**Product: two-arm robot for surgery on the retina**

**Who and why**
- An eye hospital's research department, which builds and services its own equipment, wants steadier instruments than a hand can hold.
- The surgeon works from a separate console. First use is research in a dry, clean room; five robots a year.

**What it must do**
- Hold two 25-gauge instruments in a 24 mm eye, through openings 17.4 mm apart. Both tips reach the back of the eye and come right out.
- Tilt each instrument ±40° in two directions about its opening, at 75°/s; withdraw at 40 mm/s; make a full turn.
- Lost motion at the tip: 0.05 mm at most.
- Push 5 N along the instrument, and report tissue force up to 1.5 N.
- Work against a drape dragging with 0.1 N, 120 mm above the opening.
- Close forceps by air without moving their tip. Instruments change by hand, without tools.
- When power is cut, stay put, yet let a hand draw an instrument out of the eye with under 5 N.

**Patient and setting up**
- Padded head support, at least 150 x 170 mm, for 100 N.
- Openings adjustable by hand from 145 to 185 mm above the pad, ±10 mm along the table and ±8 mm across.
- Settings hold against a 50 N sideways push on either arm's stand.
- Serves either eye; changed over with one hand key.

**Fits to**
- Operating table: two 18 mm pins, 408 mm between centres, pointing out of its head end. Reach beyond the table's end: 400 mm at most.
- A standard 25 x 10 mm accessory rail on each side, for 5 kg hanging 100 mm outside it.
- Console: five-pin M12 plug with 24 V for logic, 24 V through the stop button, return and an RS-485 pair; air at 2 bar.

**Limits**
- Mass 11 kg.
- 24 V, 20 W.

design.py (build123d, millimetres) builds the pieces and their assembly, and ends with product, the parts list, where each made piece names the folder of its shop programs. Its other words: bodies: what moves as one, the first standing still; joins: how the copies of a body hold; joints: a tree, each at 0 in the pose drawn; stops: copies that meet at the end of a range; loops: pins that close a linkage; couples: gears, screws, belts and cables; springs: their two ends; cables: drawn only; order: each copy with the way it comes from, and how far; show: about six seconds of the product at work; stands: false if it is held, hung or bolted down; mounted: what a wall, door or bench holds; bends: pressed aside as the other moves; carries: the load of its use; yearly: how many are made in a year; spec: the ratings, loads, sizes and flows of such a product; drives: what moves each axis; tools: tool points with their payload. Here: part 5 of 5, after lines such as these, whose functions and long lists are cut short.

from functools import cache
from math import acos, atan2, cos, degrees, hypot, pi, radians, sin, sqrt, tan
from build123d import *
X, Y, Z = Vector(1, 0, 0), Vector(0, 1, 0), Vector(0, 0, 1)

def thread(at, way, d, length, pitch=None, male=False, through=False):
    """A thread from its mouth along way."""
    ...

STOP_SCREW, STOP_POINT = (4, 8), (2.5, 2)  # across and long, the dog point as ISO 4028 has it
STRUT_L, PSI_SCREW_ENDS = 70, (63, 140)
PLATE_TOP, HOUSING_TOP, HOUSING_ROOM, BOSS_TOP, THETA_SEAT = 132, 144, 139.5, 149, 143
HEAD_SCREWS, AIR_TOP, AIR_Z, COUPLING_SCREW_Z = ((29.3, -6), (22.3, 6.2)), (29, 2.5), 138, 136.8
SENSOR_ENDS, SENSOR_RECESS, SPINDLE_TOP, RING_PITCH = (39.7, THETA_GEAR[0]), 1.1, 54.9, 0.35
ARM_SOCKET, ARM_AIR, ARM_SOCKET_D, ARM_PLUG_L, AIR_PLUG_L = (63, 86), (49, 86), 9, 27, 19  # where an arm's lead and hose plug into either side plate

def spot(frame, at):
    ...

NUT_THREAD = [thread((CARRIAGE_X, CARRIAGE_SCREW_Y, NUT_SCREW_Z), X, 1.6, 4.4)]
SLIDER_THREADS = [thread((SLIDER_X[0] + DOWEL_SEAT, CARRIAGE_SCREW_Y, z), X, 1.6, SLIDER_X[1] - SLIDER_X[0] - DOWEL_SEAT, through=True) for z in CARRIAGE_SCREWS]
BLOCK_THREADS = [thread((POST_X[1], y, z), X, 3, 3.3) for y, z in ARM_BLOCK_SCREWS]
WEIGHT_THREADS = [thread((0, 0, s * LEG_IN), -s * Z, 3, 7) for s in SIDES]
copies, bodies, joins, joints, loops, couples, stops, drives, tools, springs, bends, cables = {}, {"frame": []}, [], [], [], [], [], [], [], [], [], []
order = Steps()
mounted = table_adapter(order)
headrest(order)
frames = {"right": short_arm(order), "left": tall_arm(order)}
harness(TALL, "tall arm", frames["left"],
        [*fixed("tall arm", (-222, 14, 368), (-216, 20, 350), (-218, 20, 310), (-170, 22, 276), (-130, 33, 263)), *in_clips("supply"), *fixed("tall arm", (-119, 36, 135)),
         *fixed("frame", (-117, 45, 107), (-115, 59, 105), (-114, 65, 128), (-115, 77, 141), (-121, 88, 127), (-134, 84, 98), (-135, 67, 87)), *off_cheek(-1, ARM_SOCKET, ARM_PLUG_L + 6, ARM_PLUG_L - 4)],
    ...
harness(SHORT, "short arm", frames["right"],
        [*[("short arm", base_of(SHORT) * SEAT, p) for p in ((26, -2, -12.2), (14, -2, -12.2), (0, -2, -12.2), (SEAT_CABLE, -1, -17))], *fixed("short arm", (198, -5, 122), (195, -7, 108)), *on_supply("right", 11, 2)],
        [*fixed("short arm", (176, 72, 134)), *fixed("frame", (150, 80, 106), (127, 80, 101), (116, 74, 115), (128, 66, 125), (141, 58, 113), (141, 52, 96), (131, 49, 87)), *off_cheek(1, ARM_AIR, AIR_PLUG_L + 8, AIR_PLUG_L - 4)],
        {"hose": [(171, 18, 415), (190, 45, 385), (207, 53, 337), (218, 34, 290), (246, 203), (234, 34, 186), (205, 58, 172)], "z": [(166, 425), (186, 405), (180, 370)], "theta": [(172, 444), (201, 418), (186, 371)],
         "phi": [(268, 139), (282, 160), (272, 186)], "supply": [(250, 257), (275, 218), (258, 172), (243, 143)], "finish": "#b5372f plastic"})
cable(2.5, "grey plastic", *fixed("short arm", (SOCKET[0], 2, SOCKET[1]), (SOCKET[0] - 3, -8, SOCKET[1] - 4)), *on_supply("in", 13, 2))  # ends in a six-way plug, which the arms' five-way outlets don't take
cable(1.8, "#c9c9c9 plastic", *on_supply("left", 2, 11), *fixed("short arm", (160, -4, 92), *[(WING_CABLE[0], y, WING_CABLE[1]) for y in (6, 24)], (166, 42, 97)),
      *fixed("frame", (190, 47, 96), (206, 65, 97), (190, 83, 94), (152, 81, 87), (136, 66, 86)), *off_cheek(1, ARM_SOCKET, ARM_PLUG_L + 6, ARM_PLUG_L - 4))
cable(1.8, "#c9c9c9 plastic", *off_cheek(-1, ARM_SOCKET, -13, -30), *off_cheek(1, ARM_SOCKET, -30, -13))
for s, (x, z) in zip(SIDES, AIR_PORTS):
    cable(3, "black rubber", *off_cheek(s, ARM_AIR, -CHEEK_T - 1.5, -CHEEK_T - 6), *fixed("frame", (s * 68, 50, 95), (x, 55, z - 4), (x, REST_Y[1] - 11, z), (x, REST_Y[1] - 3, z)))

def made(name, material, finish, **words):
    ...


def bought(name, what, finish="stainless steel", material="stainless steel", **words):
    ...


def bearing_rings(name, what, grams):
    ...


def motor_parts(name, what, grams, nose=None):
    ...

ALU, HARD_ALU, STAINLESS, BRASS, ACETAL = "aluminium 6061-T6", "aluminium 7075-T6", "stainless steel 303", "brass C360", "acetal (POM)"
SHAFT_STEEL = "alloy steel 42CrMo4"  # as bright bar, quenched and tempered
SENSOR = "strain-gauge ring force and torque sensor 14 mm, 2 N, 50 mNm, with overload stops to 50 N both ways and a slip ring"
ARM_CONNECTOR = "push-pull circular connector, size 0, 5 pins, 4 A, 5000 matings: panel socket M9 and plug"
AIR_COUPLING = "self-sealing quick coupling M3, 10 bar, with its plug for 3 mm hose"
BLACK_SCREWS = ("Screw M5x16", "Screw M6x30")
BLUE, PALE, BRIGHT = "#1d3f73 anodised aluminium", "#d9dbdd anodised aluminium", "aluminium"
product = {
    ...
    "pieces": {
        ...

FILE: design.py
        **made("Arm post", ALU, BRIGHT),
        **made("Short horn", ALU, BRIGHT),
        **made("Neck", ALU, BRIGHT),
        **made("Side cover", "aluminium 5052-H32", BRIGHT),
        **made("Pad", "foam", "black foam"),
        **made("Screw nut", "phosphor bronze", "bronze"),
        **made("Wear pad", BRASS, "brass"),
        **made("Rack", BRASS, "brass"),
        **made("Lock cam", BRASS, "brass"),
        **made("Nut gear", HARD_ALU, BRIGHT),
        **made("Z gear", BRASS, "brass"),
        **made("Z pinion", BRASS, "brass"),
        **made("Idler", BRASS, "brass"),
        **made("Pinion tube", STAINLESS, "stainless steel"),
        **made("Height knob", ALU, BRIGHT),
        **made("Y screw", STAINLESS, "stainless steel"),
        **made("Column screw", STAINLESS, "stainless steel"),
        **made("Arm screw", STAINLESS, "stainless steel"),
        **made("Lock shaft", SHAFT_STEEL, "nickel"),
        **made("Neck cone", STAINLESS, "stainless steel"),
        **made("Phi shaft", STAINLESS, "stainless steel"),
        **made("Drive dog", STAINLESS, "stainless steel"),
        **made("Pivot screw", STAINLESS, "stainless steel"),
        **made("Long pivot screw", STAINLESS, "stainless steel"),
        **made("Pivot spacer", STAINLESS, "stainless steel"),
        **made("Head dowel", STAINLESS, "stainless steel"),
        **made("Carriage dowel", STAINLESS, "stainless steel"),
        **made("Psi pinion", STAINLESS, "stainless steel"),
        **made("Shaft coupling", STAINLESS, "stainless steel"),
        **made("Idler pin", STAINLESS, "stainless steel"),
        **made("Theta spindle", STAINLESS, "stainless steel"),
        **made("Spindle nut", STAINLESS, "stainless steel"),
        **made("Clamp sleeve", STAINLESS, "stainless steel"),
        **made("Pinion wire", HARD_ALU, "#2b2b2e anodised aluminium"),
        **made("Phi body", ALU, BLUE),
        **made("Rear upright", ALU, BLUE),
        **made("Front upright", ALU, BLUE),
        **made("Gear cap", ALU, BLUE),
        **made("Tail tube", ALU, BLUE),
        **made("Carrier", ALU, BLUE),
        **made("Bearing plate", ALU, BLUE),
        **made("Gear housing", ALU, BLUE),
        **made("Upper link", ALU, PALE),
        **made("Lower link", ALU, PALE),
        **made("Strut", ALU, PALE),
        **made("Psi housing", ALU, PALE),
        **made("Carriage", ALU, PALE),
        **made("Cable bracket", "stainless steel 304", "stainless steel"),
        **made("Nut leaf", "stainless spring steel 301", "stainless steel"),
        **made("Instrument holder", ACETAL, "black plastic"),
        **made("Bumper", ACETAL, "#e2c65a plastic"),
        **made("Clamp collet", ACETAL, "black plastic", flexible=True),
        **made("Instrument body", "PPSU", "black plastic"),
        **made("Piston", "PPSU", "white plastic"),
        **made("Instrument cap", "PPSU", "#eeeadc plastic"),
        **made("Link board", "FR4", "#1f4a2c plastic"),
        **made("Head board", "FR4", "#c8861a plastic"),
        **made("Supply board", "FR4", "green plastic"),
        **{name: {"bought": "ISO4762 " + name.split()[1], "finish": "blackened steel" if name in BLACK_SCREWS else "stainless steel"} for name in copies if name.startswith("Screw M")},
        **{name: {"bought": "ISO4026 " + name.split()[2]} for name in copies if name.startswith("Set screw")},
        "Cover screw": {"bought": "ISO4762 M1.6x4", "finish": "blackened steel"},
        "E-clip 5": {"bought": "DIN6799 5"},
        "E-clip 6": {"bought": "DIN6799 6"},
        "Lock nut": {"bought": "ISO7040 M6"},
        "Stop pin": {"bought": "ISO2338 4x16"},
        "Cross pin": {"bought": "ISO2338 3x12"},
        "Plate dowel": {"bought": "ISO2338 3x12"},
        "Foot dowel": {"bought": "ISO2338 5x30"},
        "Rail dowel": {"bought": "ISO2338 2x6"},
        "Arm stop": {"bought": "ISO2338 4x8"},
        "Piston seal": {"bought": "ORING 8x1"},
        **bought("Stop screw", "set screw with dog point ISO 4028 M4 x 8, 45H", "blackened steel", "steel", threads=[thread((0, 0, 0), -Z, STOP_SCREW[0], STOP_SCREW[1] - STOP_POINT[1], male=True)]),
        **bought("Circlip", "spiral retaining ring without lugs for a 24 bore, 1.2 thick, DIN 472 groove", material="spring steel", flexible=True),
        **bought("Wave washer", "wave washer 17 x 19.8 x 0.25, three waves, 1.2 high, bearing preload 20 N at 0.5", material="spring steel", flexible=True, grams=0.16),
        **bought("Pivot washer", "pair of disc spring washers 6 x 3.2 x 0.12, bearing preload 11 N", material="spring steel", flexible=True),
        **bought("Lock washer", "wave washer 8.1 x 11.5, 15 N", material="spring steel", flexible=True),
        **bought("Thumb screw", "thumb screw M6 x 16, plastic head", "black plastic", grams=8, threads=[thread((0, 0, 0), -Z, 6, 16, male=True)]),
        **bought("Y rod", "hardened and ground shaft 10 x 182"),
        **bought("Column rod", "hardened and ground shaft 10 x 125"),
        **bought("Ball bush", "linear ball bearing KH1026, 10 x 17 x 26, preloaded", material="steel", grams=15),
        **bought("Arm rail", "miniature linear ball guide MGN9C, preloaded, rail 84"),
        **bought("Arm block", "miniature linear ball guide MGN9C, preloaded, rail 84", grams=16, threads=BLOCK_THREADS),
        **bought("Bush 10x12", "wrapped composite bush 10 x 12 x 15", "bronze", "steel"),
        **bought("Lock bush", "wrapped composite bush 8 x 10 x 6, PTFE lined", "bronze", "steel"),
        **bought("Spacer 1.6x1.5", "nylon spacer M1.6 x 1.5", "white plastic", "PA6"),
        **bought("Spacer 2x1.5", "nylon spacer M2 x 1.5", "white plastic", "PA6"),
        **bought("Spacer 2x3.5", "nylon spacer M2 x 3.5", "white plastic", "PA6"),
        **bought("Spacer 2x4", "nylon spacer M2 x 4", "white plastic", "PA6"),
        **bearing_rings("Pivot bearing", "flanged ball bearing MF63ZZ 3 x 6 x 2.5", 0.35),
        **bearing_rings("Nut bearing", "flanged ball bearing MF85ZZ 5 x 8 x 2.5", 0.45),
        **bearing_rings("Screw bearing", "flanged ball bearing F682ZZ 2 x 5 x 2.3", 0.25),
        **bearing_rings("Theta bearing", "flanged ball bearing MF128 8 x 12 x 2.5", 0.85),
        **bearing_rings("Phi front bearing", "ball bearing ET2015 15 x 20 x 3.5", 2.2),
        **bearing_rings("Phi rear bearing", "ball bearing 6802ZZ 15 x 24 x 5", 7),
        **motor_parts("Phi gearmotor", "servo actuator 13 mm: coreless motor 12 V 2.5 W, 3 mNm, backlash-free strain wave gear 100:1, with encoder", 30),
        **motor_parts("Psi motor", "coreless DC motor 10 mm, short, 12 V 1 W, 1.2 mNm, with encoder", 8, 7),
        **motor_parts("Z motor", "coreless DC motor 10 mm, 12 V 1.5 W, 2 mNm, with encoder", 10, 7),
        **motor_parts("Theta gearmotor", "coreless planetary gear motor 6 mm, 15:1, 6 V 0.3 W, with encoder", 3, 5),
        **bought("Psi lead screw", "lead screw 3 x 1, PTFE coated, with anti-backlash sleeve nut, 1.5 N preload", "blackened steel", threads=[thread((0, 0, PSI_SCREW_ENDS[0]), Z, 3, STRUT_L - PSI_SCREW_ENDS[0], male=True)]),
        **bought("Psi nut", "lead screw 3 x 1, PTFE coated, with anti-backlash sleeve nut, 1.5 N preload", "bronze", "bronze"),
        **bought("Z lead screw", "lead screw 3 x 1, PTFE coated, with anti-backlash block nut", "blackened steel"),
        **bought("Z nut", "lead screw 3 x 1, PTFE coated, with anti-backlash block nut", "#b9b4aa plastic", "PEEK", threads=NUT_THREAD),
        **bought("Z spring", "compression spring 0.45 x 3.1 x 3.6, ground ends, 7.7 N/mm"),
        **bought("Guide rails", "miniature linear ball guide 19 x 68, 32 mm stroke, preloaded, with dowel holes"),
        **bought("Guide slider", "miniature linear ball guide 19 x 68, 32 mm stroke, preloaded, with dowel holes", threads=SLIDER_THREADS),
        **bought("Counterweight", "tungsten heavy alloy balance weight 28 x 42", "#b4b4b8 steel", "tungsten alloy", grams=480, threads=WEIGHT_THREADS),
        **bought("Force sensor", SENSOR, grams=2.5, threads=[thread((0, 0, SENSOR_ENDS[0] + SENSOR_RECESS), Z, 8, SENSOR_ENDS[1] - SENSOR_ENDS[0] - 2 * SENSOR_RECESS, RING_PITCH)]),
        **bought("Slip ring", SENSOR, grams=0.7),
        **bought("Home switch", "Hall switch DRV5023FA, on at 6.8 mT at most, SOT-23, potted on its three wires", "black plastic", "epoxy"),
        **bought("Home magnet", "neodymium disc magnet 2 x 1, N45", "nickel", "neodymium"),
        **bought("Needle", "25 gauge forceps insert"),
        **bought("Forceps rod", "25 gauge forceps insert", flexible=True),
        **bought("Return spring", "compression spring 0.45 x 4.4 x 5.3, ground ends, 2.2 N/mm"),
        **bought("Hose barb", "hose barb for 1 mm bore", "#eeeadc plastic", "PC"),
        **bought("Air outlet", "push-in fitting M3 for 1.8 mm hose", "#3a35c4 plastic", "PBT", threads=[thread((0, 0, 0), -Z, 3, 2.5, male=True)]),
        **bought("Air inlet", "push-in fitting M3 for 3 mm hose", "#4fae32 plastic", "PBT", threads=[thread((0, 0, 0), -Z, 3, 2.5, male=True)]),
        **bought("Encoder lead", "flat flexible cable, 8 ways, 0.5 mm pitch, 70 mm", "#6b3414 plastic", "polyimide", flexible=True),
        **bought("Head flex", "flat flexible extension for a 6 mm motor's lead, 8 ways, 0.5 mm pitch, 25 mm", "#e3a224 plastic", "polyimide", flexible=True),
        **bought("Theta lead", "flat flexible cable, 8 ways, 0.5 mm pitch, 40 mm", "#6b6a24 plastic", "polyimide", flexible=True),
        **bought("Flex plug", "FFC connector TE 1734839-8, 8 ways, 0.5 mm pitch, 0.5 A, with locking slider", "white plastic", "LCP"),
        **bought("Phi plug", "wire-to-wire connector, 8 ways, 0.8 mm pitch, 0.5 A", "white plastic", "LCP"),
        **bought("Sensor plug", "wire-to-wire connector, 8 ways, 0.8 mm pitch", "white plastic", "LCP"),
        **bought("Long socket", "pin socket 1 x 50, 1.27 mm pitch", "black plastic", "LCP", grams=1.2),
        **bought("Wing grommet", "slit rubber grommet 3 x 9, for 1.5 mm plate", "black rubber", "rubber EPDM"),
        **bought("Cable sleeve", "slit silicone sleeve 6 x 8 x 12", "black rubber", "silicone rubber"),
        **bought("Lead bush", "slit silicone cable bush 1.3 x 8 x 6", "black rubber", "silicone rubber"),
        **bought("Hose clip", "self-adhesive nylon cable clip, two open ways", "black plastic", "PA6", flexible=True),
        **bought("Cable clip", "nylon cable clip for 3 mm", "black plastic", "PA6"),
        **bought("Lead clip", "P-clip for a 0.8 mm lead", "#1d3f73 plastic", "PA6"),
        **bought("Supply socket", "circular connector M12 A, 5 pins, panel, front mount, 4 A", "nickel", "brass", grams=18, threads=[thread((0, 0, 0), -Z, 16, 15, 1.5, male=True)]),
        **bought("Socket nut", "panel nut M16 x 1.5", "nickel", "brass", threads=[thread((0, 0, 0), Z, 16, 3, 1.5)]),
        **bought("Arm socket", ARM_CONNECTOR, "nickel", "brass", grams=5, threads=[thread((0, 0, 0), -Z, ARM_SOCKET_D, 10, 0.6, male=True)]),
        **bought("Arm plug", ARM_CONNECTOR, "nickel", "brass", grams=9),
        **bought("Arm socket nut", "panel nut M9 x 0.6", "nickel", "brass", threads=[thread((0, 0, 0), Z, ARM_SOCKET_D, 2, 0.6)]),
        **bought("Air coupling", AIR_COUPLING, "nickel", "brass", threads=[thread((0, 0, 0), -Z, 3, 2.5, male=True)]),
        **bought("Air plug", AIR_COUPLING, "nickel", "brass"),
    },
    "bodies": bodies, "joins": joins, "joints": joints, "loops": loops, "couples": couples, "stops": stops, "springs": springs, "bends": bends,
    "drives": drives, "tools": tools, "cables": cables, "order": order,
    "stands": False, "mounted": [mounted],
    "carries": [{"on": ["Pad-1"], "newtons": 100}],
    "spec": {"grams": 11000, "volts": 24, "watts": 20,
             "flows": [{"of": "air", "bar": 2, "in": spot(f["carrier"], (33, AIR_TOP[1], AIR_Z)), "out": spot(f["carrier"], (*AIR_TOP, HOUSING_TOP + 5)), "bore": 1} for f in frames.values()]},
    "show": [
        {"move": {"left z": -16, "right z": -16}, "seconds": 0.8},
        {"move": {"left phi": 25, "right phi": -20, "left psi": -25, "right psi": 20, "left z": 5, "right z": 5}, "seconds": 1.5},
        {"move": {"left theta": 180, "right theta": -180, "left grip": 1, "right grip": 1, "left z": 10, "right z": 10}, "seconds": 1},
        {"move": {"left phi": -25, "right phi": 20, "left psi": 15, "right psi": -10, "left grip": 0, "right grip": 0, "left z": 0, "right z": 0}, "seconds": 1.7},
        {"move": {"left phi": 0, "right phi": 0, "left psi": 0, "right psi": 0, "left theta": 0, "right theta": 0}, "seconds": 1.2},
    ],
}
